Spraying contractors who treat small, steep or wet fields need a folding crop-spraying quadcopter drone that one person can take out of a van, fill, fly and pack away again without tools. The contractor runs the machines itself and pays for every repair. Knocks from stubble and hard landings should therefore cost a small part and an hour's work, not a new aircraft. The drone works at 0 to 40 °C in dust, rain and spray drift, and is hosed down each evening.

It must fly on the packs that the contractor already owns: two lithium polymer packs of 22.2 V and 16 Ah, each 193 x 77 x 66 mm and 2.0 kg.

The maker is a small drone assembler with its own machine shop, and will build 500 a year. Two fitters do all the assembly. Its moulder refuses plastic walls thicker than about 6 mm.

| Need | Target or limit |
|---|---|
| Liquid carried | 10 litres, 10 kg |
| Take-off mass | 32 kg at most |
| Hover with a full tank | 9 minutes |
| Full thrust at take-off | 1.7 times the weight or more, at 32 kg |
| Spray rate at 3 bar | 2.8 L/min or more |
| Packed size, propellers on | 800 x 800 x 650 mm high at most |
| Spray outlets above the ground | 150 mm or more |
| Hard landing | twice the weight at 32 kg, no damage |
| Sideways knock on a spray outlet | 10 N, no damage |
| Works cost without packs | €5,000 at most |

The designer's answer:

**What nine minutes asks of the rotors**

The two packs in series give 44.4 V and 2 x 22.2 x 16 = 710 Wh. I want to land with about a quarter left, so nine minutes allows some 3.5 kW. That calls for large, slow rotors. I take 762 mm propellers, each giving about 68 N at 2,900 rpm for 2.4 N m. Four of them need 4 x 2.4 x 304 = 2.9 kW at the shafts, or about 3.3 kW from the packs. With 600 mm propellers the power rises by 762/600, to 4.2 kW, and the time falls to about seven and a half minutes.

The rotors stand 672 mm from the centre, so neighbours are 950 mm apart and their tips pass with 188 mm between them.

My mass aim is 16.3 kg with packs, but the tally of pieces runs nearer 18.5 kg before cables. I therefore reckon with 29 kg full. Power then becomes 3.5 kW, and nine minutes takes 530 Wh, 75 % of the packs.

At the 32 kg limit each rotor lifts 78.5 N and needs 2.4 x 78.5/68 = 2.8 N m. An outrunner built round a bought stator and magnet ring is rated at 3 N m and peaks at 5.5. That is close for an estimate: if it overheats at 32 kg and 40 °C, it needs a taller stator. Full speed, 4,300 rpm, gives 150 N for about 5.3 N m. Direct drive does this without a gearbox to seal and repair.

**Getting 1,041 mm into 800**

Open, the aircraft measures 1,041 mm over the motors, so the arms must fold. Arms that pull off would need a power plug, a signal plug and a hose joint on each. Folding the front arms back and the rear arms forward fails on length: the hinges on one side are about 510 mm apart, and each arm reaches 312 + 45 = 357 mm from its pin. So all four turn the same way, through 135°, and each lies along a side of its own. With the blades laid back, the package is 721 x 686 mm. The antennas set the height, 580 mm.

**A joint that flies without its pin**

At full thrust the joint sees 150 x 0.317 = 48 N m. If an 8 mm link on a 4 mm pin took that, the couple would put about 9 kN on the pin, some 700 MPa in shear. So the pin only carries the arm while it folds. In flight two turned fittings butt together and a ribbed sleeve screws over both. At its thread relief the sleeve has a section modulus of about 4,000 mm³, so it sees 12 MPa. The thread's notch, tightening and creep come on top and have to be worked out. An O-ring drags on the outer fitting to keep the sleeve from shaking loose; if it still turns in a vibration test, it needs a catch. Friction in the hinge pin holds a folded arm.

The arm's weakest section is 252 mm from the centre, where the inner arm is turned down to 40 x 1.2 mm: 150 x 0.42 = 63 N m over 1,378 mm³ gives 46 MPa. 6061 bears about 95 MPa in fatigue, so it is enough. Carbon tube would save some grams, but the cost aim rules it out; for the same reason the upper plate and the trays are phenolic laminate. Each inner arm lies in two clamps 73 mm apart, between two plates.

**Rotor and blades**

Two 12 x 24 x 6 bearings sit 28 mm apart in the motor base's post. Allowing 200 N equivalent load against a rating near 2,900 N gives (2,900/200)³ = 3,050 million turns, some 17,500 hours in hover. Water will end them sooner. Thrust draws a circlip up against the lower bearing, which bears on a shoulder in the casting. Vanes under the bell pull air through the windings, and the speed controller sits on a finned cover in the rotor's wash.

Each blade swings on a bush, so it folds and gives way to a knock. It weighs about 0.073 kg with its centre 0.164 m out, and at full speed it pulls 0.073 x 450² x 0.164 = 2.4 kN. The moulder's 6 mm limit rules out a solid root, so I make the root an eye 14 mm high with a 5.5 mm wall. Its mean stress is 16 MPa, and about three times that at the bore, against roughly 100 for moist nylon.

**Liquid, packs and legs**

The tank hangs between the legs under the rotors' centre, with its filler at the nose. The packs lie on its rear half, where they balance the nose and slide out backwards. A 4 L/min diaphragm pump feeds one nozzle under each rotor, in the downwash. Four size 02 tips pass 4 x 0.8 = 3.2 L/min at 3 bar. Each nozzle hangs on a phenolic stalk below a rubber buffer, which gives way to stubble.

In the hard landing each leg takes 157 N. At the socket's mouth that is 22 N m, or 71 MPa in the 20 x 1.2 tube. Two legs on a side bend the bottom plate with 49 N m. Spread over 210 mm of 2.5 mm plate, less the 32 mm grommet hole, that is 264 MPa. 6061 yields at about 276, which leaves too little for uneven spread, so this plate is 7075.

**Making 500 a year**

The arms come in fours, so 2,000 motor bases, clamps and covers a year justify die casting; only the base's seats, threads and lead hole are machined afterwards. Blades, sleeves and skid tees are injection moulded in glass-filled nylon, and the shell in ASA as two open halves with 1.5° of draft. The tank is rotationally moulded polyethylene, because that mould is cheap; its neck and outlet are turned from the same plastic and welded in. Plates and brackets are laser cut or routed flat. Tubes are sawn and drilled. Leg sockets and clamps are slices of extrusion. Fittings, bells, shafts and bushes are turned, and hubs are milled. Stators, magnet rings, controllers, pump, nozzles, radars and electronic modules are bought.

**Wires, hoses and the order of work**

The main leads are 6 AWG, with a 200 A fuse in the link between the packs, and run to a distribution board between the plates. The controllers' current limits don't guard the leads before them, so each arm has an 80 A fuse soldered to that board. Full thrust takes 60 A, three quarters of its rating. A short of 500 A would heat 12 AWG copper by some 110 °C a second, which leaves the fuse about a second to open.

The 12 AWG leads run inside each arm and cross the hinge with slack stored in the tubes. An open hinge would lay them bare, so a 10 mm braided sleeve, 120 mm long, is to cover them and the signal lead there, tied to them at one end. So far it is only a wiring note, not a piece in the model. The spray hose runs under the arm.

Two fitters can't work inside one shell together, so each arm is built whole on the bench with its power unit. The frame, legs and tank go together meanwhile. Then the arms are laid into their clamps, plugged in and capped, and the canopy closes before the propellers and packs go on. For a repair, the controller's cover comes off with four screws, the leads unplug, and the outer arm leaves by its hinge pin. The strainer comes out from below with the sump cap.

**Check against the brief**

- Liquid, 10 litres: to be tested by filling.
- Take-off mass: about 29 kg by estimate; to be weighed.
- Hover, 9 minutes: 75 % of the packs by calculation; to be tested.
- Full thrust: 600/314 = 1.9 times the weight at 32 kg by calculation, on charged packs only; to be tested.
- Spray rate: 3.2 L/min by the tips' rating; the pump at 3 bar is to be tested.
- Packed size: met, 721 x 686 x 580 mm.
- Outlets above the ground: met, 177 mm.
- Hard landing: to be tested; the bottom plate round the leg sockets is the weak place, and the stress at its grommet holes' edges must be calculated first.
- Knock of 10 N: about 17 MPa at the stalk's hose slot; at the buffer's bond 2.63 N m over 785 mm³ gives 3.35 MPa, too much for bonded rubber in tension. The buffer must be wider, and its bond is to be tested.
- Heat, dust and hosing: to be tested, the controllers' cooling first.
- Packs: both fit, 193 x 154 mm with 198 mm between the sockets. The buyer must still tell us their plugs and whether they give 240 A.
- One person, no tools: all works by hand; lifting some 19 kg with packs is to be tried.
- Repairs: not shown; they have to be timed and priced.
- Cost: not costed. The aim is served by aluminium arms, phenolic plates and the cheap tank mould.

Some weak spots stay open. Four rotors can't spare one, but the brief asks for a quadcopter. Full thrust draws about 240 A through the 200 A fuse, so it is for seconds only; the fuse's time curve must allow that, or a larger one is needed. An arm fuse that opens in flight stops its rotor, and whether it opens before the 12 AWG leads burn, in a short and in a slower overload, has to be tested. There is no stop button: the radio disarms the motors, or someone pulls a battery plug. That hand would pass between turning rotors, so the flight controller is set to stop the motors itself once the radio link has been lost for a second on the ground. This is to be tried with the blades off. The blade's eye works at about half its strength at full speed, so blades are wearing parts. A broken eye throws the blade, so spin tests to failure must set the hours at which it is replaced.

That need is still missed: the model that follows has no hours for its blades. Please don't release the aircraft for flight before they are set, and before the arm fuses and the motor stop have passed their tests.

design.py (build123d, millimetres) builds the pieces and their assembly, and ends with product, the parts list, where each made piece names the folder of its shop programs. Its other words: bodies: what moves as one, the first standing still; joins: how the copies of a body hold; joints: a tree, each at 0 in the pose drawn; stops: copies that meet at the end of a range; cables: drawn only; order: each copy with the way it comes from, and how far; show: about six seconds of the product at work; comes_out: pulls right out; carries: the load of its use; yearly: how many are made in a year; spec: the ratings, loads, sizes and flows of such a product; drives: what moves each axis; tools: tool points with their payload; balances: it walks, flies, swims or balances. Part 1 of 4:

FILE: design.py
"""Folding 10 litre crop-spraying quadcopter. The nose points to -y; arms 1 to 4 are front left, front right, rear right, rear left."""
import functools
import math

from build123d import *


UP = (Align.CENTER, Align.CENTER, Align.MIN)
DOWN = (Align.CENTER, Align.CENTER, Align.MAX)
CLEAR = {3: 3.4, 4: 4.5, 5: 5.5, 6: 6.6}  # clearance holes
PITCH = {3: 0.5, 4: 0.7, 5: 0.8, 6: 1}
SHEET, BEND_R = 2, 2  # bent brackets
STRETCH = 0.4  # rubber and foam grip by this much

# Layout
ARM_Z = 459
ARM_ANGLES = (225, 315, 45, 135)
ROTOR_R = 672
ROTOR_HANDS = (1, -1, 1, -1)  # 1 turns anticlockwise, seen from above
HUB_ANGLES = (123, 51, 133, 38)
BLADE_LAGS = ((1, -1), (4, -4), (6, -6), (4, -3))
VALVE_ANGLES = (0, 165, 170, 55)

# Shell, with z from the seam at the arms' axis
SHELL_X, SHELL_Y, SHELL_R = 151, 170, 169  # to the side, nose and corner faces
SHELL_WALL, SHELL_DRAFT, SHELL_DEPTH, SHELL_EDGE = 2.4, 1.5, 39, 4
PEAK = (62, 10, 69)  # where the three roof facets of a side meet
EAVES = ((63, -168, 48), (150, -87, 31), (150, 87, 32), (64, 168, 35))
RIDGE_TOP, RIDGE_SIDE, RIDGE_DROP = 46, 63, 8
RIDGE = ((-169, 51), (-122, 63), (10, 81), (118, 74), (169, 38))  # y, z along the spine
SCOOP = ((90, -5), (116, -32), (136, 18), (134, 62), (110, 52))
SCOOP_DEPTHS = (9, 2)  # at its front and rear
PAD_X, PAD_Z, PAD_PROUD = 50, 32, 2
CANOPY_SCREW_X, CANOPY_SCREW_Z = 37, 21
SHELL_BOSSES = [(x, y) for x in (-42, 42) for y in (-150, 150)]
SHELL_BOSS_D, SHELL_PILOT = 6.5, 2.4
SEAM_LIP, SEAM_PLAY, TONGUE_H, SEAM_CORD, SEAM_GLAND = 1, 0.2, 4, 2, 1.4  # the canopy laps over the lower shell's tongue, on a sponge cord
PEG_ACCESS = 9  # holes in the floor, for the arms' lower peg screws and to drain it
COLLAR_W, COLLAR_H, COLLAR_T, COLLAR_NECK = 68, 58, 3, 49
WHIP_Z, WHIP_D = -16, 6.5
STATUS_Z, STATUS_HOLE = -18, 6

# Frame inside the shell
PLATE_T = 2.5
PLATE_X, PLATE_Y, PLATE_R = 143, 162, 162
TOP_X, TOP_Y, TOP_WAIST, TOP_OPENING = 135, 166, 104, 54
CLAMP_STATIONS = (82, 155)
CLAMP_W, CLAMP_H, CLAMP_T, CLAMP_GAP, CLAMP_SCREW, CAP_SCREW = 66, 27, 8, 1, 27, 12
PLATE_Z = ARM_Z - CLAMP_H - PLATE_T  # underside of the bottom plate
TOP_Z = ARM_Z + CLAMP_H
BAR_L, BAR_W, BAR_Y, BAR_SCREW_X, BAR_SCREW_Y = 84, 12, 162.8, 20, 161.5
EDGE_SEAL_LIP, EDGE_SEAL_SQUEEZE = 1.5, 1.2  # between the bottom plate's edge and the shell's wall
MAIN_LEAD_D, ARM_LEAD_D, PHASE_LEAD_D = 8, 4.5, 3.5  # 6 and 12 AWG silicone wire, sleeved winding ends
BUS_LEAD_D, THIN_LEAD_D = 4, 3  # six-core cable; four-core and coaxial cable
SUPPLY_LEAD_D = 4  # four cores of 22 AWG, from the power module
GROMMET_X, GROMMET_HOLE, GROMMET_SQUEEZE = 95, 32, 2.6
GROMMET_WAYS = {  # right and left: x outward, y, and the lead that each way grips
    1: {"plus": (-4, 6, MAIN_LEAD_D), "minus": (-4, -6, MAIN_LEAD_D), "antenna": (4, 10, THIN_LEAD_D), "radar": (9.5, 5, THIN_LEAD_D), "camera": (10, -1, THIN_LEAD_D),
        "pump speed": (8.5, -6.5, THIN_LEAD_D), "pump": (3.5, -10.5, ARM_LEAD_D)},
    -1: {"antenna": (4, 10, THIN_LEAD_D), "meter": (6, 0, THIN_LEAD_D), "radar": (0, 0, THIN_LEAD_D)}}
STANDOFF_H = 8
BOARD_HALF, BOARD_R, BOARD_T = 54, 58, 2
BOARD_HOLES = [(0, -47), (46, 24), (0, 47), (-46, -24)]
BOARD_Z = PLATE_Z + PLATE_T + STANDOFF_H
SOCKET_R, XT60, XT30, SOCKET_DEPTH, PLUG_H = 32, (15.6, 8.2, 12), (10.2, 5.2, 10), 7, 8
XT60_PINS = 7.2
ARM_FUSE, ARM_FUSE_R = (12, 10, 5), 17  # on the board, inward of each arm's socket
AUX_SOCKETS = ((0, -32), (0, 32))  # power module, pump
MAIN_PADS = ((39, -9), (39, 9))
TERMINAL, TERMINAL_PINS, TERMINAL_PITCH, TERMINAL_HOLE, TERMINAL_THREAD = (13, 13, 9), 5, 2.54, 1.5, 8  # M6, on 5 x 5 pins
RING_D, RING_T, RING_BARREL, RING_REACH = 12, 1.5, 9, 20  # the main leads' ring lugs
TRAY_W, TRAY_L = 76, 140
TRAY_HOLES = [(x, y) for x in (-32, 32) for y in (-64, 64)]
TRAY_Z = TOP_Z + PLATE_T + STANDOFF_H
FOAM_PAD = (40, 22, 3)
CONTROLLER, RECEIVER, POSITIONER, POWER_MODULE, BUS_HUB = (72, 48, 18), (52, 28, 13), (78, 54, 20), (54, 40, 14), (60, 40, 14)
RECEIVER_Y, POSITIONER_Y, MODULE_Y = -115, 105, 116
SIGNAL_PLUG, SIGNAL_KEY, COAX_PLUG_D, BULLET_D = (8, 4.5), 1.5, 4, 4  # the part that enters the socket
SUPPLY_PLUG = (10, 6)  # likewise; it enters no signal socket
PORT_DEPTH, PORT_GRIP, PORT_Z = 5, 6, 7
LEAD_HOLES = [(x, y) for x in (-22, 22) for y in (-145, 145)]

# Arm: stations are distances from the aircraft's centre
ARM_SQUARE, ARM_CORNER, ARM_BORE = 42, 6, 37.6
BUNG_X, BUNG_T, BUNG_WAYS = 104, 10, ((3, 10, ARM_LEAD_D), (-3, 10, ARM_LEAD_D), (10, 9, THIN_LEAD_D))  # shuts the bore round the leads
ARM_START, TAPER_START, TAPER_END, TAPER_D = 68, 178, 252, 55
TUBE_D, TUBE_WALL = 40, 1.2
BUTT = 355  # where the two fittings meet; their own x counts from here
PIN_X, PIN_Y, PIN_D, FOLD = 5, 18.5, 4, 135
FITTING_D, FITTING_BORE, SOCKET_D = 47, 27, 40.1
NOSE_D, NOSE_X, BODY_X, INNER_FLOOR = 44, -83, -57, -19
THREAD_D, THREAD_ROOT, THREAD_PITCH, THREAD_GROOVE, THREAD_X = 51, 47.2, 4, 2.15, -27  # square thread
NUT_D, NUT_START, GROOVE_START = 51.3, -30, -32.1  # where the sleeve's and the fitting's grooves begin; their loaded flanks lie together
SPIGOT_D, SPIGOT_L = 42, 13
LIP_D, LIP_L, LIP_Y, LIP_NOTCH, LIP_NOTCH_L = 42.2, 12.5, -4, 12, 8
SHOULDER_X, SHOULDER_CONE, TAIL_D, TAIL_X, TAIL_TAPER, OUTER_FLOOR = 26, 30, 43, 52, 8, 18  # the cone leads the sleeve on and seats it
INNER_SCREW_X, OUTER_SCREW_X = -39, 23
FITTING_SCREW, FITTING_SCREW_ANGLES, PEG_PLAY = 3, (0, 90, 180), 0.2
LINK_T, LINK_R, LINK_HOLE, LINK_EYE, LINK_SLOT, LINK_SLOT_Y, LINK_SLOT_X = 8, 4.5, 4.1, 3.98, 8.2, 12.5, 17  # the eye grips its spring pin with about 1.2 N m
ANCHOR_X, ANCHOR_Y = -8, 17  # the link's fixed pin
SLEEVE_X, SLEEVE_END, SLEEVE_D, SLEEVE_BORE, SLEEVE_RIBS, SLEEVE_TRAVEL = -26, 36, 55, 47.3, 28, 54
SLEEVE_THREAD_L, SLEEVE_RELIEF = 11, 6
DRAG_RING, DRAG_X, DRAG_GROOVE_D, DRAG_GROOVE_W = (42.5, 1.5), 31, 45.5, 2.15  # an O-ring in the sleeve grips the tail with about 2 N m while the thread is engaged
TIE_STATIONS = (278, 536)
HOSE_D, MAIN_HOSE_D, DROP_HOSE_D = 8, 10, 6

# Power unit: z from the tube's axis, x outward from the rotor's
MOTOR_D, BASE_WALL, BASE_BOTTOM, BASE_TOP, BASE_PARTING, CAST_DRAFT = 91, 3, -14, 6, -1, 2
CRADLE_X, BULKHEAD_X, CRADLE_D, FLANGE_T = -105, -49.5, 46, 6
EAR_X, EAR_Y, EAR_T = -79, 32, 6
CRADLE_SCREWS = [(x, y) for x in (-98, -86) for y in (-27, 27)]
STOP_PAD, CLAMP_NIP = (20, 7), 0.3  # the clamp's ears close by the nip and then bear on these pads
MOTOR_PEG_X, MOTOR_PEG_Z, MOTOR_PEG_HOLE = -64, -25, 4.1  # an M4 screw under the cradle clocks the unit on its tube
POST_D, POST_TOP, POST_FOOT_D, POST_BORE = 30, 38, 34, 21
BEARING_BORE, BEARING_D, BEARING_W, BEARING_RING = 12, 24, 6, 15.8  # 6901, sealed, C3 play
BEARING_SEAT, JOURNAL, BELL_SEAT = 23.99, 11.98, 12.51  # M7; the journal slides through both bearings and is bonded under preload; only the bell is pressed on
PRELOAD_GAP, LEAD_IN = 0.8, 0.4  # for the wave spring on the upper bearing; chamfer at the seats
BEARING_ZS = (4, POST_TOP - BEARING_W)
LEAD_HOLE_D, LEAD_HOLE_Z, PHASE_HOLE, PHASE_HOLE_D = 14, -5, (-30, 14), 12
COVER_T, COVER_PAD_D, COVER_PAD_T, COVER_SCREW_R = 2, 24, 3, 40
FINS, FIN_R, FIN_L, FIN_T, FIN_H = 24, 26, 20, 2.2, 6  # under the cover
WEEP_D, WEEP_R, WEEP_ANGLES = 5, 39, (22.5, 157.5, 202.5, 337.5)  # drains in the cover, for water that comes down the phase leads' hole
ESC_D, ESC_T, ESC_FLAT, ESC_SCREW_Y, ESC_PORT_Z = 68, 12, -18, 27, 6
ESC_SUPPLY_YS, ESC_PHASE_YS, ESC_SIGNAL_Y = (3, -3), (9, 15, 21), -12
STATOR_D, STATOR_H, STATOR_Z, SLOTS, POLES, AIR_GAP = 81, 20, 15, 36, 40, 0.5
BELL_Z, BELL_TOP, BELL_BORE, BELL_ROOF, BELL_BOSS_D, BELL_BOSS_T = 8, 47, 88, 2.5, 47, 6
VANES, VANE_T, VANE_FILLET = 8, 2, 5.2  # under the roof; they draw air in at the rim and up through the windings
SLIT_Z, SLIT_W, SLIT_CUTTER, SLIT_R = 41.2, 3, 32, 56  # the air's way out, one between two vanes
SHAFT_END, PILOT_D, PILOT_H, CLIP_GROOVE, CLIP_SLOT = 1, 16, 3, 11.5, 1.1  # DIN 471 groove
BLADE_PIVOT, HUB_END_D, HUB_WAIST, HUB_H = 38, 24, 16, 10
HUB_FOOT, HUB_FOOT_T = (34, 40), 4
HUB_SCREWS = [(x, y) for x in (-12, 12) for y in (-15, 15)]
HUB_POST_X, HUB_POST_D, STRAP_T = 17, 10, 4
LUG_D, LUG_T, LUG_HOLE, LUG_CORE, LUG_COLLAR, LUG_DRAFT = 29, 14, 18, 17.6, 21.6, 0.2  # the eye sees about 50 MPa under the 2.4 kN of full speed; it is tall because its wall is as thick as can be moulded
ROOT_RIB = ((0, 0, 8.6, LUG_D / 2, LUG_T), (6, 0, 8.4, 13.1, 13), (20, 3, 7, 11.2, 8.6), (40, 14, 4, 8, 3.5))  # station, pitch angle, inner and outer side, height
BLADE_GATE, COVER_GATE = (6, 3), (10, 1.2)  # flats where the gates are cut off
BLADE_WASHER, WAVE_GAP = (25, 18.2, 2), 0.6
HUB_GAP = BLADE_WASHER[2] + LUG_T + WAVE_GAP
BUSH_SEAT_D, BUSH_SEAT, BUSH_BORE = 10, 2, 5.1  # the bush's spigots are let into hub and strap, which take the blade's pull
BUSH_D, BUSH_SPIGOT_D, BUSH_SPIGOT_L = LUG_HOLE - 0.09, BUSH_SEAT_D - 0.06, BUSH_SEAT - 0.1
BLADE_Z = BELL_TOP + HUB_H + BLADE_WASHER[2] + LUG_T / 2
STRAP_Z = BELL_TOP + HUB_H + HUB_GAP
BLADE_EDGE, BLADE_CONE = 1, 2.2  # land at both edges; degrees of coning
BLADE = (  # station, leading edge, trailing edge, pitch angle, thickness, share of it under the chord
    (-1, 14, -14, 0, 4, 0.5), (8, 14, -14.5, 0, 4.1, 0.5), (20, 14.5, -18, 3, 4.4, 0.5), (35, 17, -27, 12, 5.6, 0.4), (52, 20, -35, 19, 5.3, 0.3), (72, 22, -40, 21, 4.8, 0.2),
    (98, 23, -40, 20, 4.4, 0.1), (130, 22, -37, 17.5, 4.2, 0.1), (170, 20, -33, 15, 4, 0.1), (210, 18, -28, 13, 3.6, 0.1), (250, 15, -23, 11.5, 3.2, 0.1),
    (285, 12, -19, 10.5, 2.8, 0.1), (315, 9, -16, 9.5, 2.4, 0.1), (333, 7, -14, 9, 2.1, 0.1), (343, 3, -12, 9, 1.8, 0.1))
BLADE_SWING, BLADE_STOW = (-111.5, 115), 93  # an anticlockwise blade swings so far to the hub's posts

# Nozzle stalk
COVER_Z, WASHER_T = BASE_BOTTOM - COVER_PAD_T, 1.6
BUFFER_D, BUFFER_H, BUFFER_PLATE, BUFFER_STUD, BUFFER_NUT = 20, 20, 2, 18, 6  # M6; it lets the stalk give way to a knock
STALK_TOP = COVER_Z - BUFFER_H
STALK_SOCKET_D, STALK_SOCKET_L, STALK_SEAT = 20, 33, 22
STALK_D, STALK_WALL, STALK_END = 16, 1.5, -214
STALK_SLOT_Z, STALK_SLOT_L, STALK_SLOT_W = -96, 30, 8
NOZZLE_L, NOZZLE_CAP_L, NOZZLE_STEM = 42, 20, 18
NOZZLE_COLLAR, NOZZLE_LUG, NOZZLE_SCREW = 12, (9, 10, 9), (-13.5, 7.5)
REDUCER_AT, REDUCER_TILT, REDUCER_REACH = (-46, 0, -58), 130, 14

# Landing gear: a leg's z runs up it from the skid's axis, its x points outward
SKID_X, SKID_D, SKID_L = 272, 16, 550
FOAM_D, FOAM_BORE, FOAM_L, FOAM_Y = 47, 15.5, 192, 90
LEG_Y, LEG_SPLAY, LEG_D, LEG_WALL, LEG_START, LEG_END = 66, 21, 20, 1.2, 9, 429
LEG_TOP = (PLATE_Z - FOAM_D / 2) / math.cos(math.radians(LEG_SPLAY))
LEG_SOCKET_L, LEG_BOLT_DROP, LEG_SCREW_XS, LEG_SCREW_Y, LEG_CHAMFER = 36, 23, (-4, 8.5), 15, 0.5
LEG_SOCKET = ((13, 18), (11, 20))  # a quarter of the section
TEE_L, TEE_H, TEE_WALL, TEE_GAP, TEE_BOLT, TEE_WEB, TEE_BOSS = 46, 48, 3.5, 1, (18, 16.5), 4, 14
CLIP_L, CLIP_BACK, CLIP_TAB, CLIP_SCREW, CLIP_FACE, CLIP_SLIT, CLIP_SLIT_X = 20, 14, 27, 21, -0.5, 1.5, -6.5
CLIP_PLAY, CLIP_WALL = 0.1, 3  # a set screw in each clamp stands in a hole of the leg
TANK_CLIP_Z, RADAR_ZS, PUMP_CLIP_ZS = 295, (117, 150), (114, 154)

# Tank: its facets are those of a core that is rounded out by TANK_ROUND
TANK_WALL, TANK_ROUND, TANK_BELT, TANK_TOP = 3, 10, 268, 320
TANK_PLAN = ((0, -254), (57, -254), (87, -228), (151, -110), (151, 124), (112, 188), (0, 188))
TANK_LEANS = ((12, 55), (15, 50), (24, 48), (LEG_SPLAY, 45), (15, 42), (10, 30))  # above and below the belt
TANK_BROW, TANK_SLOPE, TANK_FLOOR, TANK_FALL = -125, 20, (-115, 160), 5
GROOVE_XS, GROOVE_W, GROOVE_DEPTH, GROOVE_Y = (-55, 0, 55), 34, 4, -112
NECK_Y, NECK_Z, NECK_TILT, NECK_BOSS = -204, 303, 12, 57
NECK_D, NECK_PITCH, NECK_H, NECK_HOLE, NECK_BORE = 100, 3, 18, 88, 84
CAP_D, CAP_H, CAP_WALL, CAP_RIBS, CAP_SEAL_T, VENT_Y, VENT_HOLE = 108, 21, 3, 24, 2, -24, 10
SUMP_Y, SUMP_Z, SUMP_D, SUMP_TAPER, OUTLET_HOLE = -115, 140, 40, 14, 32
OUTLET_FLANGE, OUTLET_FLANGE_T, OUTLET_L, G14, G14_PITCH = 40, 4, 7, 13.16, 1.337  # G1/4 port
DRAIN_D, DRAIN_PITCH, DRAIN_HEAD, DRAIN_HEAD_T, DRAIN_RELIEF = 24, 2, 38, 8, 3  # the sump cap, which brings the strainer out with it
DRAIN_RING, DRAIN_GLAND_D, DRAIN_GLAND = (26, 2), 29.8, 1.5
INSERT_D, INSERT_L, INSERT_FLANGE = 8, 9, 2
BOSS_D, BOSS_L, BOSS_FLANGE_D = 16, 10, 32  # the closed polyethylene boss round each insert
DECK_X, DECK_YS = 112, (-24, 18, 62, 128)  # inserts in the tank's top; the rear four carry the tray
BATTERY, BATTERY_Y = (193, 77, 66), 92
BATTERY_Z = TANK_TOP + INSERT_FLANGE + PLATE_T
BATTERY_SOCKET, BATTERY_SOCKET_Y, BATTERY_SOCKET_SCREWS, BATTERY_PINS = (26, 14, 30), 145, (5, 14), 12
BATTERY_PLUG_L, BATTERY_GRIP = 12, 24  # the grip stands behind the packs and the tray, free on both sides
FUSE, FUSE_Y, FUSE_SCREW_X = (64, 22, 18), 3, 20

# Pump and radars, in their leg's frame
PUMP_X, PUMP_Z, PUMP_D, PUMP_AXIS, PUMP_PLATE_T = 16, 126, 52, 28, 3  # PUMP_Z: between motor and head
PUMP_MOTOR_L, PUMP_HEAD, PUMP_PORT_Z, PUMP_INLET, PUMP_PORT = 58, (44, 42, 40), -20, -50, 58
PUMP_SCREWS = [(x, z) for x in (-32, 32) for z in (8, 46)]
STUD_D, STUD_L = 12, 26
RADAR, RADAR_EAR, RADAR_X, RADAR_LEAD = (74, 74, 22), (96, 4), 44, (-12, 49, 10)
RADAR_SEAM, RADAR_SEAM_Z = 0.8, 17
RADAR_SCREWS = [(x, y) for x in (-42, 42) for y in (-29, 29)]
RADAR_BRACKET, RADAR_FLANGE, RADAR_STUD_Z = (96, 81), (56, 26), 16
SIDE_TEE_Z, PUSH_IN_WALL, PUSH_IN_DEPTH, TEE_REACH, RING_H = 358, 3.5, 13, 23, 3

# Camera and antennas
CAMERA, CAMERA_LAMP_X, CAMERA_LAMP_D, CAMERA_LENS_D = (107, 30, 24), 33, 22, 14
CAMERA_SHELF_Z, CAMERA_BRACKET, CAMERA_SCREW_X, CAMERA_HANG = -23, (110, 24, 19), 43, (25, 16)
CAMERA_SCREW_H = 12.5
MAST_STATION, MAST_D, MAST_FOOT, MAST_TOP, MAST_CLAMP_T, MAST_BOSS = 260, 6, 24, 91, 12, 34
MAST_EAR, MAST_SCREW_Y, MAST_SLIT = (33, 6.6), 28.5, 3.2
SEAT_Z, SEAT_H, SEAT_D, SEAT_SCREW = 83, 11, 38, 10
SEAT_LEAD_Y, SEAT_LEAD_HOLE = -9, 7  # passes the antenna's plug
ANTENNA_D, ANTENNA_H = 38, 27


def sin(degrees):
    return math.sin(math.radians(degrees))


def cos(degrees):
    return math.cos(math.radians(degrees))


def tan(degrees):
    return math.tan(math.radians(degrees))


def half_section(points, axis="Z"):
    """The face that is revolved for a round piece, from (diameter, position along the axis)."""
    with BuildSketch(Plane.XZ if axis == "Z" else Plane.XY) as section:
        with BuildLine():
            Polyline([(d / 2, s) if axis == "Z" else (s, d / 2) for d, s in points], close=True)
        make_face()
    return section.sketch


def outline(points, radius=0):
    with BuildSketch() as flat:
        with BuildLine():
            Polyline(points, close=True)
        make_face()
        if radius:
            fillet(flat.vertices(), radius)
    return flat.sketch


def all_round(quarter):
    """A doubly symmetric outline from its corners in the first quadrant."""
    half = [*quarter, *((-x, y) for x, y in reversed(quarter))]
    return [*half, *((-x, -y) for x, y in half)]


def octagon(x, y, r):
    return [(x, r * math.sqrt(2) - x), (r * math.sqrt(2) - y, y)]


def facet(a, b, c):
    """The plane through three corners, facing upward."""
    normal = (Vector(b) - Vector(a)).cross(Vector(c) - Vector(a))
    return Plane(a, z_dir=normal if normal.Z > 0 else -normal)


def leaning(at, heading, lean):
    """A wall through a point that faces this heading and leans inward as it rises."""
    return Plane(at, z_dir=(cos(heading) * cos(lean), sin(heading) * cos(lean), sin(lean)))


def wall_on(a, b, z, lean):
    """The same, standing on an edge of an anticlockwise outline."""
    return leaning((*a, z), math.degrees(math.atan2(a[0] - b[0], b[1] - a[1])), lean)


def both_sides(planes):
    return [*planes, *(Plane((-p.origin.X, p.origin.Y, p.origin.Z), z_dir=(-p.z_dir.X, p.z_dir.Y, p.z_dir.Z)) for p in planes if abs(p.z_dir.X) > 1e-6)]


def faceted(planes, inset=0, fixed=()):
    """All that lies behind these planes, each moved in by inset; the fixed ones stay."""
    with BuildPart() as body:
        Box(1200, 1200, 1200)
        for plane in (*fixed, *(p.offset(-inset) for p in planes)):
            split(bisect_by=plane, keep=Keep.BOTTOM)
    return body.part


def level(z, way=1):
    return Plane((0, 0, z), z_dir=(0, 0, way))


# ---------------------------------------------------------------- places
ALONG_X, OVER = Rot(0, 90, 0), Rot(180, 0, 0)
SEAM = Pos(0, 0, ARM_Z)
ARMS = [SEAM * Rot(0, 0, a) for a in ARM_ANGLES]
HINGES = [arm * Pos(BUTT, 0, 0) for arm in ARMS]
MOTORS = [arm * Pos(ROTOR_R, 0, 0) for arm in ARMS]
ROTORS = [motor * Rot(0, 0, hub - a) for motor, hub, a in zip(MOTORS, HUB_ANGLES, ARM_ANGLES)]
PIVOTS = [[rotor * Rot(0, 0, a) * Pos(BLADE_PIVOT, 0, 0) for a in (0, 180)] for rotor in ROTORS]
BLADES = [[pivot * Pos(0, 0, BLADE_Z) * Rot(0, 0, lag) for pivot, lag in zip(pair, lags)] for pair, lags in zip(PIVOTS, BLADE_LAGS)]
NOZZLES = [motor * Pos(0, 0, STALK_END) * Rot(0, 0, valve - a) for motor, valve, a in zip(MOTORS, VALVE_ANGLES, ARM_ANGLES)]
TIPS = [motor * Pos(0, 0, STALK_END - NOZZLE_L) * Rot(0, 0, -a) for motor, a in zip(MOTORS, ARM_ANGLES)]  # every fan lies across the line of flight
MASTS = [ARMS[2] * Pos(MAST_STATION, 0, 0), ARMS[3] * Pos(MAST_STATION, 0, 0) * Rot(0, 0, 180)]
ENDS = [Rot(0, 0, 0), Rot(0, 0, 180)]
LEGS = [end * Pos(SKID_X, y, FOAM_D / 2) * Rot(0, -LEG_SPLAY, 0) for end in ENDS for y in (-LEG_Y, LEG_Y)]  # right front, right rear, left rear, left front
LEG_TOPS = [leg * Pos(0, 0, LEG_TOP) for leg in LEGS]
LEG_SCREW_SEATS = [Pos(x, y, -x * tan(LEG_SPLAY)) * Rot(0, LEG_SPLAY, 0) for x in LEG_SCREW_XS for y in (-LEG_SCREW_Y, LEG_SCREW_Y)]
TEES = [leg * Location(Plane((0, 0, 0), (0, 1, 0), (1, 0, 0))) for leg in LEGS]
TANK_CLIPS = [leg * Pos(0, 0, TANK_CLIP_Z) * Rot(180 * (k % 2), 0, 0) for k, leg in enumerate(LEGS)]
RADAR_CLIPS = [LEGS[k] * Pos(0, 0, z) for k, z in zip((3, 1), RADAR_ZS)]
PUMP_CLIPS = [LEGS[0] * Pos(0, 0, z) * Rot(0, 0, 90) for z in PUMP_CLIP_ZS]
LEG_PEG_ZS = {0: (TANK_CLIP_Z, *RADAR_ZS), 90: PUMP_CLIP_ZS}  # by heading; all legs are drilled alike
LEG_PEGS = [Pos(0, 0, z) * Rot(0, 0, a) * Pos(LEG_D / 2, 0, 0) * ALONG_X for a, zs in LEG_PEG_ZS.items() for z in zs]
CLIP_PEG = Pos(LEG_D / 2 + CLIP_WALL, 0, 0) * ALONG_X
CLIP_HEAD, CLIP_SEAT = Pos(CLIP_FACE, CLIP_SCREW, 0) * ALONG_X, Pos(-CLIP_BACK, CLIP_SCREW, 0) * ALONG_X
SIDE_INSERTS = [clip * CLIP_SEAT * Pos(0, 0, -INSERT_FLANGE) for clip in TANK_CLIPS]
DECK_INSERTS = [Pos(x, y, TANK_TOP) for y in DECK_YS for x in (-DECK_X, DECK_X)]
RADAR_BRACKETS = [clip * Location(Plane((-CLIP_BACK - STUD_L, CLIP_SCREW - RADAR_STUD_Z, 0), (0, 0, -1), (0, 1, 0))) for clip in RADAR_CLIPS]
RADARS = [bracket * Pos(0, RADAR_X, SHEET) for bracket in RADAR_BRACKETS]
PUMP_PLATE = LEGS[0] * Location(Plane((PUMP_X, -CLIP_BACK, PUMP_Z), (1, 0, 0), (0, -1, 0)))
PUMP = LEGS[0] * Pos(PUMP_X, -CLIP_BACK - PUMP_PLATE_T - PUMP_AXIS, PUMP_Z)
PUMP_TEE = PUMP * Pos(PUMP_PORT + 10, 0, PUMP_PORT_Z) * Rot(0, 0, 180)
SIDE_TEES = [LEGS[k] * Pos((LEG_D + HOSE_D) / 2 + PUSH_IN_WALL, 0, SIDE_TEE_Z) * Rot(0, 0, a) for k, a in ((0, 90), (3, -90))]
NECK = Pos(0, NECK_Y, NECK_Z) * Rot(NECK_TILT, 0, 0)
CAP = NECK * Pos(0, 0, NECK_H + CAP_SEAL_T)  # the underside of its roof
SUMP = Pos(0, SUMP_Y, SUMP_Z)
DRAIN = SUMP * Pos(0, 0, -OUTLET_FLANGE_T)  # where the sump cap's head seats
ELBOW = DRAIN * Pos(0, 0, -DRAIN_HEAD_T) * OVER
ELBOW_AXIS, ELBOW_REACH, METER_X, METER_L = 16.5, 21, 33, 36
OUTFLOW = ELBOW * Pos(0, 0, ELBOW_AXIS) * ALONG_X
REDUCERS = [motor * Pos(*REDUCER_AT) * Rot(0, REDUCER_TILT, 0) for motor in MOTORS]
LOWER_PAD = Pos(0, -SHELL_Y - PAD_PROUD, 0) * Rot(SHELL_DRAFT, 0, 0)  # the lower shell's nose face
UPPER_PAD = Pos(0, -SHELL_Y - PAD_PROUD, 0) * Rot(-SHELL_DRAFT, 0, 0)
FORWARD = Rot(90, 0, 0)
CAMERA_SHELF = SEAM * LOWER_PAD * Pos(0, 0, CAMERA_SHELF_Z) * Rot(0, 0, 180)
CAMERA_BACK = SEAM * LOWER_PAD * Pos(0, -SHEET, CAMERA_SHELF_Z - CAMERA[1] / 2) * FORWARD
CAMERA_SCREWS = [LOWER_PAD * Pos(x, 0, CAMERA_SHELF_Z + CAMERA_SCREW_H) * FORWARD for x in (-CAMERA_SCREW_X, CAMERA_SCREW_X)]
CANOPY_SCREWS = [end * UPPER_PAD * Pos(x, 0, CANOPY_SCREW_Z) * FORWARD for end in ENDS for x in (-CANOPY_SCREW_X, CANOPY_SCREW_X)]
STATUS = ENDS[1] * LOWER_PAD * Pos(0, 0, STATUS_Z) * FORWARD
WHIPS = [end * Pos(SHELL_X, 0, 0) * Rot(0, SHELL_DRAFT, 0) * Pos(0, 0, WHIP_Z) * ALONG_X for end in ENDS]
CLAMPS = [Rot(0, 0, a) * Pos(s, 0, 0) for a in ARM_ANGLES for s in CLAMP_STATIONS]
CLAMP_HOLES = [(clamp * Pos(0, y, 0)).position for clamp in CLAMPS for y in (-CLAMP_SCREW, CLAMP_SCREW)]
CAP_HOLES = [(clamp * Pos(0, y, 0)).position for clamp in CLAMPS for y in (-CAP_SCREW, CAP_SCREW)]
PEG_HOLES = [clamp.position for clamp in CLAMPS]  # the tips of these screws stand in the arm's wall, above and below
SADDLE_HOLES = CLAMP_HOLES + PEG_HOLES
BAR_HOLES = [(x, y) for y in (-BAR_SCREW_Y, BAR_SCREW_Y) for x in (-BAR_SCREW_X, BAR_SCREW_X)]
LEG_HOLES = [((p := (top * seat).position).X, p.Y) for top in LEG_TOPS for seat in LEG_SCREW_SEATS]
COVER_SCREWS = [(COVER_SCREW_R * cos(a), COVER_SCREW_R * sin(a)) for a in (45, 135, 225, 315)]
FITTING_SCREWS = [Rot(a - 90, 0, 0) for a in FITTING_SCREW_ANGLES]
MOTOR_PEG = Pos(MOTOR_PEG_X, 0, MOTOR_PEG_Z) * OVER
ESC_SCREWS = [(0, -ESC_SCREW_Y), (0, ESC_SCREW_Y)]


def port(size, heading, along, z=PORT_Z):
    """A socket in that wall of a case which faces this heading; its z points out of the wall."""
    x, y = (size[0] / 2 * cos(heading), along) if heading in (0, 180) else (along, size[1] / 2 * sin(heading))
    return Location(Plane((x, y, z), (-sin(heading), cos(heading), 0), (cos(heading), sin(heading), 0)))


# The sockets of the bought modules, by what is plugged in
CONTROLLER_PORTS = {name: port(CONTROLLER, *spot) for name, spot in {
    "rotor 1": (180, -15), "rotor 2": (0, -15), "rotor 3": (0, 15), "rotor 4": (180, 15), "pump": (0, -5), "lamp": (0, 5), "hub": (180, 0),
    "receiver": (270, 0), "positioner": (90, 12)}.items()}
SUPPLY_PORT = port(CONTROLLER, 270, 20)
RECEIVER_PORTS = {"controller": port(RECEIVER, 90, 0), "camera": port(RECEIVER, 0, 5)}
POSITIONER_PORTS = {"controller": port(POSITIONER, 270, 12, 13)}
HUB_PORTS = {"controller": port(BUS_HUB, 270, -16), "right radar": port(BUS_HUB, 0, -5), "left radar": port(BUS_HUB, 180, -5), "meter": port(BUS_HUB, 180, 5)}
WHIP_PORTS, ANTENNA_PORTS = ([port(size, heading, y) for heading in (0, 180)] for size, y in ((RECEIVER, -6), (POSITIONER, 0)))
ESC_SIGNAL, *ESC_BULLETS = (port((-2 * ESC_FLAT, 0), 180, y, ESC_PORT_Z) for y in (ESC_SIGNAL_Y, *ESC_SUPPLY_YS, *ESC_PHASE_YS))
ANTENNA_JACK = Pos(0, SEAT_LEAD_Y, 0) * OVER


# ---------------------------------------------------------------- shell
def skirt(lean):
    return [leaning((r * cos(a), r * sin(a), 0), a, lean) for a, r in zip(range(0, 360, 45), (SHELL_X, SHELL_R, SHELL_Y, SHELL_R) * 2)]


def pad(heading, lean, inset, fixed):
    """The raised panel on the nose or tail."""
    way, slant = math.copysign(1, lean), 8 if lean > 0 else 2
    faces = [leaning((0, (SHELL_Y + PAD_PROUD) * sin(heading), 0), heading, lean), *both_sides([leaning((PAD_X + 2, 0, 0), 0, way * slant)]), level(way * PAD_Z, way)]
    return faceted(faces, inset, [*fixed, leaning((0, (SHELL_Y - 10) * sin(heading), 0), heading + 180, 0)])


@functools.cache
def canopy_form(inset=0):
    """The canopy as a solid; with an inset, the room in it."""
    seam = [level(-bool(inset), -1)]
    spine = [facet((0, *a), (1, *a), (0, *b)) for a, b in zip(RIDGE, RIDGE[1:])]
    roof = [facet(PEAK, a, b) for a, b in zip(EAVES, EAVES[1:])]
    bevels = [facet((RIDGE_TOP, *RIDGE[2]), (RIDGE_TOP, *RIDGE[k]), (RIDGE_SIDE, RIDGE[2][0], RIDGE[2][1] - RIDGE_DROP)) for k in (1, 3)]
    side = roof[1]
    rim = [side.intersect(Axis((x, y, 0), (0, 0, 1))) for x, y in SCOOP]
    floor = facet(rim[1] - (0, 0, SCOOP_DEPTHS[0]), rim[3] - (0, 0, SCOOP_DEPTHS[1]), rim[4] - (0, 0, SCOOP_DEPTHS[1] + 1))
    banks = [Plane(a, z_dir=(b - a).normalized().cross(side.z_dir) * cos(40) - side.z_dir * sin(40)) for a, b in zip(rim, rim[1:] + rim[:1])]
    scoop = faceted([floor.reverse(), *banks], -inset, [side.offset(2)])
    with BuildPart() as form:
        add(faceted(skirt(SHELL_DRAFT) + spine + both_sides(roof), inset, seam))
        add(faceted(skirt(SHELL_DRAFT) + spine + both_sides([*bevels, leaning((RIDGE_SIDE, 0, PEAK[2]), 0, 4)]), inset, seam))
        add([pad(heading, SHELL_DRAFT, inset, seam) for heading in (90, 270)])
        add([scoop, scoop.mirror(Plane.YZ)], mode=Mode.SUBTRACT)
    return form.part


@functools.cache
def lower_shell_form(inset=0):
    """The lower shell as a solid, without its tongue; with an inset, the room in it, up past the tongue."""
    seam = [level(TONGUE_H + 1 if inset else 0)]
    edge = [leaning(p.origin - p.z_dir * SHELL_DEPTH * tan(SHELL_DRAFT) + (0, 0, SHELL_EDGE - SHELL_DEPTH), a, -45) for p, a in zip(skirt(0), range(0, 360, 45))]
    with BuildPart() as form:
        add(faceted([*skirt(-SHELL_DRAFT), *edge, level(-SHELL_DEPTH, -1)], inset, seam))
        add([pad(heading, -SHELL_DRAFT, inset, seam) for heading in (90, 270)])
    return form.part


def collar_neck():
    """The opening for an arm, which the seam halves; it narrows upward and downward for draft."""
    half = COLLAR_NECK / 2
    with BuildSketch() as neck:
        with BuildLine():
            Polyline((half + 0.6, 0), (half, half), (-half, half), (-half - 0.6, 0), (-half, -half), (half, -half), close=True)
        make_face()
        fillet([v for v in neck.vertices() if abs(v.Y) > 1], ARM_CORNER + 2)
    return neck.sketch


def arm_openings(reach=8):
    return [Rot(0, 0, a) * extrude(Plane.YZ.offset(SHELL_R - 8) * collar_neck(), 8 + reach) for a in ARM_ANGLES]


def between(low, high):
    return faceted([level(low, -1), level(high)])


def make_canopy(drilled=True):
    openings, rebate = arm_openings(), canopy_form(SEAM_LIP) & between(-1, TONGUE_H + SEAM_GLAND)
    with BuildPart() as canopy:
        add(canopy_form())
        add([canopy_form(SHELL_WALL), rebate, *openings], mode=Mode.SUBTRACT)
        if drilled:
            with Locations(CANOPY_SCREWS):
                Cylinder(CLEAR[3] / 2, 10, mode=Mode.SUBTRACT)
    return canopy.part


def make_seam_seal(heading):
    """A length of sponge cord as it lies in the canopy's rebate, from one arm's collar to the next."""
    top = TONGUE_H + SEAM_GLAND
    rebate, room = canopy_form(SEAM_LIP) & between(top - SEAM_CORD, top), [canopy_form(SHELL_WALL), *arm_openings()]
    quarter = faceted([leaning((0, 0, 0), heading + way * 135, 0) for way in (1, -1)])
    with BuildPart() as seal:
        add(rebate)
        add(room, mode=Mode.SUBTRACT)
        add(quarter, mode=Mode.INTERSECT)
    return seal.part


def floor_openings():
    """For the leg sockets, the leads and the peg screws; they lead only to the underside of the bottom plate."""
    with BuildSketch(Plane.XY.offset(-SHELL_DEPTH - 1)) as holes:
        with Locations([(top.position.X + math.copysign(5, top.position.X), top.position.Y) for top in LEG_TOPS]):
            RectangleRounded(44, 44, 3)
        with Locations((-GROMMET_X, 0), (GROMMET_X, 0)):
            Circle(GROMMET_HOLE / 2)
        with Locations(PEG_HOLES):
            Circle(PEG_ACCESS / 2)
    return extrude(holes.sketch, SHELL_WALL + 2)


def make_lower_shell(drilled=True):
    floor, seat = SHELL_WALL - SHELL_DEPTH, PLATE_Z - ARM_Z
    openings, tongue = [*arm_openings(), floor_openings()], canopy_form(SEAM_LIP + SEAM_PLAY) & between(0, TONGUE_H)
    with BuildPart() as shell:
        add([lower_shell_form(), tongue])
        add([lower_shell_form(SHELL_WALL), *openings], mode=Mode.SUBTRACT)
        with Locations([(x, y, floor) for x, y in SHELL_BOSSES]):
            Cone(SHELL_BOSS_D / 2 + 0.15, SHELL_BOSS_D / 2, seat - floor, align=UP)
        with Locations([(x, y, seat) for x, y in SHELL_BOSSES]):
            Cone(SHELL_PILOT / 2 - 0.08, SHELL_PILOT / 2, seat - floor + 0.7, align=DOWN, mode=Mode.SUBTRACT)
        if drilled:
            for places, d in ((CAMERA_SCREWS, CLEAR[3]), (WHIPS, WHIP_D), ([STATUS], STATUS_HOLE)):
                with Locations(places):
                    Cylinder(d / 2, 10, mode=Mode.SUBTRACT)
    return shell.part


def make_arm_collar():
    neck = collar_neck()
    with BuildPart() as collar:
        with BuildSketch():
            RectangleRounded(COLLAR_W, COLLAR_H, ARM_CORNER + 3)
        extrude(amount=COLLAR_T)
        fillet(collar.faces().sort_by(Axis.Z)[-1].edges(), 1.5)
        extrude(neck, -6, dir=(0, 0, 1))
        with BuildSketch():
            RectangleRounded(ARM_SQUARE - STRETCH, ARM_SQUARE - STRETCH, ARM_CORNER - STRETCH / 2)
        extrude(amount=8, both=True, mode=Mode.SUBTRACT)
    return collar.part


# ---------------------------------------------------------------- frame
BOTTOM_PLATE_HOLES = {CLEAR[3]: SHELL_BOSSES + BOARD_HOLES, CLEAR[4]: [(p.X, p.Y) for p in SADDLE_HOLES], CLEAR[5]: LEG_HOLES, GROMMET_HOLE: [(-GROMMET_X, 0), (GROMMET_X, 0)]}
TOP_PLATE_HOLES = {CLEAR[3]: TRAY_HOLES + BAR_HOLES, CLEAR[4]: [(p.X, p.Y) for p in CAP_HOLES + PEG_HOLES], 8: [(p.X, p.Y) for p in CLAMP_HOLES] + SHELL_BOSSES, 14: LEAD_HOLES}
ELECTRIC_SCREWS = [(x, BATTERY_SOCKET_Y + y) for x in (-DECK_X, DECK_X) for y in BATTERY_SOCKET_SCREWS] + [(x, FUSE_Y) for x in (-FUSE_SCREW_X, FUSE_SCREW_X)]
BATTERY_TRAY_HOLES = {CLEAR[3]: [(x, y - BATTERY_Y) for x, y in ELECTRIC_SCREWS], CLEAR[5]: [(x, y - BATTERY_Y) for x in (-DECK_X, DECK_X) for y in DECK_YS[2:]]}


def plate(face, thickness, holes):
    with BuildPart() as part:
        extrude(face, thickness, dir=(0, 0, 1))
        for d, spots in holes.items():
            with Locations(spots):
                Cylinder(d / 2, 4 * thickness, mode=Mode.SUBTRACT)
    return part.part


def bottom_plate_face(inset=0):
    return outline(all_round(octagon(PLATE_X - inset, PLATE_Y - inset, PLATE_R - inset)), 8 - inset)


def make_bottom_plate():
    return plate(bottom_plate_face(), PLATE_T, BOTTOM_PLATE_HOLES)


def make_edge_seal():
    """Bought sponge section, as it lies round the bottom plate; it makes the plate the floor of a closed bay."""
    foot = PLATE_Z - ARM_Z
    band = lower_shell_form(SHELL_WALL - EDGE_SEAL_SQUEEZE) & between(foot - EDGE_SEAL_LIP, foot + PLATE_T + EDGE_SEAL_LIP)
    edge, lips = (Pos(0, 0, foot) * bottom_plate_face(inset) for inset in (0, EDGE_SEAL_LIP))
    with BuildPart() as seal:
        add(band)
        extrude(edge, PLATE_T, dir=(0, 0, 1), mode=Mode.SUBTRACT)
        extrude(lips, 10, both=True, mode=Mode.SUBTRACT)
    return seal.part


def make_top_plate():
    corners = octagon(TOP_X, TOP_Y, PLATE_R)
    with BuildSketch() as flat:
        add(outline(all_round([(TOP_WAIST, 62), (TOP_X, 82), *corners]), 6))
        add(outline(all_round(octagon(TOP_OPENING, TOP_OPENING, TOP_OPENING + 4)), 10), mode=Mode.SUBTRACT)
    return plate(flat.sketch, PLATE_T, TOP_PLATE_HOLES)


def make_controller_tray():
    with BuildSketch() as flat:
        RectangleRounded(TRAY_W, TRAY_L, 6)
    return plate(flat.sketch, PLATE_T, {CLEAR[3]: TRAY_HOLES})


def make_battery_tray():
    x, y, tab = DECK_X + BATTERY_SOCKET[0] / 2 + 2, BATTERY[1], FUSE[0] / 2 + 4
    rear = BATTERY_SOCKET_Y + BATTERY_SOCKET[2] - BATTERY_Y
    side = [(tab, FUSE_Y - BATTERY_Y - FUSE[1] / 2 - 2), (tab, -y), (BATTERY[0] / 2, -y), (x, -48), (x, rear), (BATTERY[0] / 2, rear), (76, y)]
    return plate(outline([*side, *((-a, b) for a, b in reversed(side))], 6), PLATE_T, BATTERY_TRAY_HOLES)


def root_clamp_face():
    """Half a clamp, as it stands on the bottom plate."""
    with BuildSketch() as half:
        Rectangle(CLAMP_W, CLAMP_H - CLAMP_GAP / 2, align=(Align.CENTER, Align.MIN))
        with Locations((0, CLAMP_H)):
            RectangleRounded(ARM_SQUARE + 0.1, ARM_SQUARE, ARM_CORNER, mode=Mode.SUBTRACT)
    return half.sketch


def root_clamp(d, tapped):
    face = root_clamp_face()
    with BuildPart() as clamp:
        extrude(face, CLAMP_T)
        for x, size in ((-CLAMP_SCREW, d), (CLAMP_SCREW, d), *((x, 4) for x in tapped)):
            with Locations(Pos(x, 0, CLAMP_T / 2) * Rot(-90, 0, 0)):
                Cylinder(size / 2, CLAMP_H, align=UP, mode=Mode.SUBTRACT)
    return clamp.part


def make_root_saddle():
    return root_clamp(4, [0])  # tapped M4 through


def make_root_cap():
    return root_clamp(CLEAR[4], [-CAP_SCREW, 0, CAP_SCREW])


def make_canopy_bar():
    with BuildPart() as bar:
        Box(BAR_L, BAR_W, BAR_W, align=DOWN)
        with Locations([(x, BAR_Y - BAR_SCREW_Y) for x in (-BAR_SCREW_X, BAR_SCREW_X)]):
            Hole(3 / 2)
        with Locations([Pos(0, BAR_Y, -CLAMP_H) * screw for screw in CANOPY_SCREWS[:2]]):
            Cylinder(3 / 2, 40, mode=Mode.SUBTRACT)
    return bar.part


TERMINAL_GRID = [(TERMINAL_PITCH * (i - TERMINAL_PINS // 2), TERMINAL_PITCH * (j - TERMINAL_PINS // 2)) for i in range(TERMINAL_PINS) for j in range(TERMINAL_PINS)]


def make_distribution_board():
    arm_pins = [(Rot(0, 0, a) * Pos(SOCKET_R, y)).position for a in ARM_ANGLES for y in (-XT60_PINS / 2, XT60_PINS / 2)]
    small_pins = [(x + dx, y) for x, y in AUX_SOCKETS for dx in (-2.5, 2.5)]
    main_pins = [(x + dx, y + dy) for x, y in MAIN_PADS for dx, dy in TERMINAL_GRID]
    return plate(outline(all_round(octagon(BOARD_HALF, BOARD_HALF, BOARD_R))), BOARD_T, {3.2: BOARD_HOLES, 4.5: arm_pins, 2.7: small_pins, TERMINAL_HOLE: main_pins})


def make_foam_pad():
    with BuildPart() as foam:
        with BuildSketch():
            RectangleRounded(*FOAM_PAD[:2], 3)
        extrude(amount=FOAM_PAD[2])
    return foam.part


# ---------------------------------------------------------------- arm and fold joint
ARM_END = BUTT + INNER_FLOOR
TUBE_START, TUBE_END = BUTT + OUTER_FLOOR, ROTOR_R + BULKHEAD_X - 0.5
INNER_ARM_TURNED = [(TUBE_D - 1, ARM_END), (TUBE_D, ARM_END - 0.5), (TUBE_D, TAPER_END), (TAPER_D, TAPER_START)]


def dimples(x):
    """The holes in a tube that the points of a fitting's three screws enter."""
    return [Pos(x, 0, 0) * turn * Pos(0, 0, TUBE_D / 2) for turn in FITTING_SCREWS]


def make_inner_arm():
    cut = half_section([*INNER_ARM_TURNED, (70, TAPER_START), (70, ARM_END)], "X")
    with BuildPart() as arm:
        with BuildSketch(Plane.YZ.offset(ARM_START)):
            RectangleRounded(ARM_SQUARE, ARM_SQUARE, ARM_CORNER)
            Circle(ARM_BORE / 2, mode=Mode.SUBTRACT)
        extrude(amount=ARM_END - ARM_START)
        revolve(cut, Axis.X, mode=Mode.SUBTRACT)
        with Locations(dimples(BUTT + INNER_SCREW_X)):
            Cylinder((FITTING_SCREW + PEG_PLAY) / 2, 8, mode=Mode.SUBTRACT)
        with Locations([(s, 0, 0) for s in CLAMP_STATIONS]):
            Cylinder((4 + PEG_PLAY) / 2, 2 * ARM_SQUARE, mode=Mode.SUBTRACT)
    return arm.part


TUBE_PEG = Pos(ROTOR_R + MOTOR_PEG_X, 0, -TUBE_D / 2) * OVER


def make_outer_tube():
    with BuildPart() as tube:
        with BuildSketch(Plane.YZ.offset(TUBE_START)):
            Circle(TUBE_D / 2)
            Circle(TUBE_D / 2 - TUBE_WALL, mode=Mode.SUBTRACT)
        extrude(amount=TUBE_END - TUBE_START)
        with Locations(dimples(BUTT + OUTER_SCREW_X)):
            Cylinder((FITTING_SCREW + PEG_PLAY) / 2, 8, mode=Mode.SUBTRACT)
        with Locations(TUBE_PEG):
            Cylinder(MOTOR_PEG_HOLE / 2, 8, mode=Mode.SUBTRACT)
    return tube.part


def make_arm_bung():
    return plate(Circle((ARM_BORE + STRETCH) / 2), BUNG_T, {d: [(y, z) for y, z, lead in BUNG_WAYS if lead == d] for *_, d in BUNG_WAYS})


INNER_FITTING_NOSE = [(NOSE_D - 1, NOSE_X), (NOSE_D, NOSE_X + 0.5), (NOSE_D, BODY_X - 1.5), (FITTING_D, BODY_X), (FITTING_D, THREAD_X - 2), (THREAD_D, THREAD_X)]
INNER_FITTING_MOUTH = [(SPIGOT_D - 1.6, 0), (SPIGOT_D, -0.8), (SPIGOT_D, -SPIGOT_L), (THREAD_D - 2, -SPIGOT_L), (THREAD_D, -SPIGOT_L - 1)]
INNER_FITTING_BORE = [(SOCKET_D + 1, NOSE_X), (SOCKET_D, NOSE_X + 0.5), (SOCKET_D, INNER_FLOOR), (FITTING_BORE, INNER_FLOOR), (FITTING_BORE, -1), (FITTING_BORE + 2, 0)]
FOLD_STOP = PIN_X + PIN_Y - PIN_X * math.sqrt(2)  # where the chamfer that stops the folded arm leaves the butt face


def square_thread(inner, outer, start, turns):
    """The groove of a right-hand thread along x, one solid a turn."""
    with BuildPart() as turn:
        with BuildLine():
            Helix(THREAD_PITCH, THREAD_PITCH, inner / 2)
        sweep(half_section([(inner, 0), (outer, 0), (outer, THREAD_GROOVE), (inner, THREAD_GROOVE)]), is_frenet=True)
    return [Pos(start + k * THREAD_PITCH, 0, 0) * ALONG_X * turn.part for k in range(turns)]

def make_inner_fitting():
    section = half_section([*INNER_FITTING_NOSE, *INNER_FITTING_MOUTH[::-1], *INNER_FITTING_BORE[::-1]], "X")
    stop = outline([(0, FOLD_STOP), (0, FOLD_STOP + 8), (-8, FOLD_STOP + 8)])
    groove = square_thread(THREAD_ROOT, THREAD_D + 1, GROOVE_START, 5)
    with BuildPart() as fitting:
        revolve(section, Axis.X)
        for turn in groove:
            add(turn, mode=Mode.SUBTRACT)
        extrude(stop, 20, both=True, mode=Mode.SUBTRACT)
        with Locations((0, LINK_SLOT_Y, 0)):
            Box(SPIGOT_L, 12, LINK_SLOT, align=(Align.MAX, Align.MIN, Align.CENTER), mode=Mode.SUBTRACT)
        with Locations((ANCHOR_X, ANCHOR_Y)):
            Cylinder(PIN_D / 2 - 0.01, 40, mode=Mode.SUBTRACT)
        with Locations(dimples(INNER_SCREW_X)):
            Cylinder(FITTING_SCREW / 2, 10, mode=Mode.SUBTRACT)
    return fitting.part


def on_cone(d):
    """The point of the sleeve's conical seat at this diameter."""
    return d, SHOULDER_X + (FITTING_D - d) / 2 / tan(SHOULDER_CONE)


OUTER_FITTING_TAIL = [(TAIL_D - 1.4, TAIL_X), (TAIL_D, TAIL_X - TAIL_TAPER), on_cone(TAIL_D), on_cone(FITTING_D), (FITTING_D, -LIP_L)]
OUTER_FITTING_BORE = [(SOCKET_D + 0.8, TAIL_X), (SOCKET_D, TAIL_X - 0.4), (SOCKET_D, OUTER_FLOOR), (FITTING_BORE, OUTER_FLOOR), (FITTING_BORE, 1)]
OUTER_FITTING_LIP = [(LIP_D + 1, -LIP_L), (LIP_D, 0.5 - LIP_L), (LIP_D, 0), (FITTING_BORE + 2, 0)]


def make_outer_fitting():
    section = half_section([*OUTER_FITTING_TAIL, *OUTER_FITTING_LIP, *OUTER_FITTING_BORE[::-1]], "X")
    with BuildPart() as fitting:
        revolve(section, Axis.X)
        with Locations((0, LIP_Y, 0)):
            Box(20, 30, 60, align=(Align.MAX, Align.MIN, Align.CENTER), mode=Mode.SUBTRACT)
        with Locations((LIP_NOTCH_L - LIP_L, LIP_Y, 0)):
            Box(20, 30, LIP_NOTCH, align=(Align.MAX, Align.MAX, Align.CENTER), mode=Mode.SUBTRACT)
        with BuildSketch():  # the heel is rounded about the pin
            with Locations((PIN_X, PIN_Y)):
                Rectangle(8, 8, align=(Align.MAX, Align.MIN))
                Circle(PIN_X + 0.02, mode=Mode.SUBTRACT)
        extrude(amount=20, both=True, mode=Mode.SUBTRACT)
        with BuildSketch(Plane.XZ.offset(-LINK_SLOT_Y)):
            SlotOverall(2 * LINK_SLOT_X, LINK_SLOT)
        extrude(amount=-14, mode=Mode.SUBTRACT)
        with Locations((PIN_X, PIN_Y)):
            Cylinder(PIN_D / 2 - 0.01, 40, mode=Mode.SUBTRACT)
        with Locations(dimples(OUTER_SCREW_X)):
            Cylinder(FITTING_SCREW / 2, 10, mode=Mode.SUBTRACT)
    return fitting.part


def hinge_link_face():
    with BuildSketch() as flat:
        with BuildLine():
            low, high = PIN_Y - LINK_R - 1, ANCHOR_Y + 4
            eye = ThreePointArc((PIN_X, PIN_Y - LINK_R), (PIN_X + LINK_R, PIN_Y), (PIN_X, PIN_Y + LINK_R))
            Polyline(eye @ 1, (ANCHOR_X, high), (-SPIGOT_L, high), (-SPIGOT_L, low), (ANCHOR_X, low), eye @ 0)
        make_face()
    return flat.sketch


def make_hinge_link():  # hardened; its square tail is bonded in the slot while the joint is locked
    return plate(hinge_link_face(), LINK_T, {LINK_HOLE: [(ANCHOR_X, ANCHOR_Y)], LINK_EYE: [(PIN_X, PIN_Y)]})


def make_lock_sleeve(threaded=True):
    draft = 2 * tan(0.6) * (SHOULDER_X - SLEEVE_X)
    mouth = [(SLEEVE_BORE + draft, SLEEVE_X + 1 / tan(SHOULDER_CONE)), (SLEEVE_BORE + draft + 2, SLEEVE_X)]
    section = half_section([*mouth, (SLEEVE_D + draft / 2, SLEEVE_X), (SLEEVE_D - draft / 2, SHOULDER_X), (TAIL_D + 8, SLEEVE_END - 3), (TAIL_D + 7.6, SLEEVE_END),
                            (TAIL_D + 0.3, SLEEVE_END), on_cone(TAIL_D + 0.5), on_cone(SLEEVE_BORE)], "X")
    gland = half_section([(0, DRAG_X), (DRAG_GROOVE_D, DRAG_X), (DRAG_GROOVE_D, DRAG_X + DRAG_GROOVE_W), (0, DRAG_X + DRAG_GROOVE_W)], "X")
    thread_end = SLEEVE_X + SLEEVE_THREAD_L
    relief = half_section([(0, thread_end), (NUT_D + 0.2, thread_end), (NUT_D + 0.2, thread_end + SLEEVE_RELIEF), (0, thread_end + SLEEVE_RELIEF)], "X")
    groove = square_thread(SLEEVE_BORE - 1, NUT_D, NUT_START, 4)
    with BuildPart() as rib:
        for x, r, w in ((SLEEVE_X, SLEEVE_D / 2 + 1.3, 3.4), (SHOULDER_X - 3, SLEEVE_D / 2 + 0.7, 2.4)):
            with BuildSketch(Plane.YZ.offset(x)):
                with Locations((0, r - 1)):
                    Trapezoid(w, 2, 70)
        loft()
    with BuildPart() as sleeve:
        revolve(section, Axis.X)
        add([rib.part.rotate(Axis.X, 360 * k / SLEEVE_RIBS) for k in range(SLEEVE_RIBS)])
        if threaded:
            revolve(relief, Axis.X, mode=Mode.SUBTRACT)
            revolve(gland, Axis.X, mode=Mode.SUBTRACT)
            for turn in groove:
                add(turn, mode=Mode.SUBTRACT)
    return sleeve.part


# ---------------------------------------------------------------- power unit
def drafted(face, z, up, down):
    """A prism that narrows both ways from a mould's parting."""
    with BuildPart() as prism:
        for amount in (up, -down):
            if amount:
                extrude(Pos(0, 0, z) * face, abs(amount), dir=(0, 0, amount), taper=CAST_DRAFT)
    return prism.part


def half_pipe(x0, x1, z, way):
    """The wall that closes round the arm's tube, from the parting z upward or downward; both ends are drafted."""
    with BuildPart() as pipe:
        with BuildSketch(Plane.YZ.offset(x0)):
            Circle(CRADLE_D / 2)
        extrude(amount=x1 - x0)
        for plane in (level(z, -way), leaning((x0, 0, z), 180, way * CAST_DRAFT), leaning((x1, 0, z), 0, way * CAST_DRAFT)):
            split(bisect_by=plane, keep=Keep.BOTTOM)
    return pipe.part
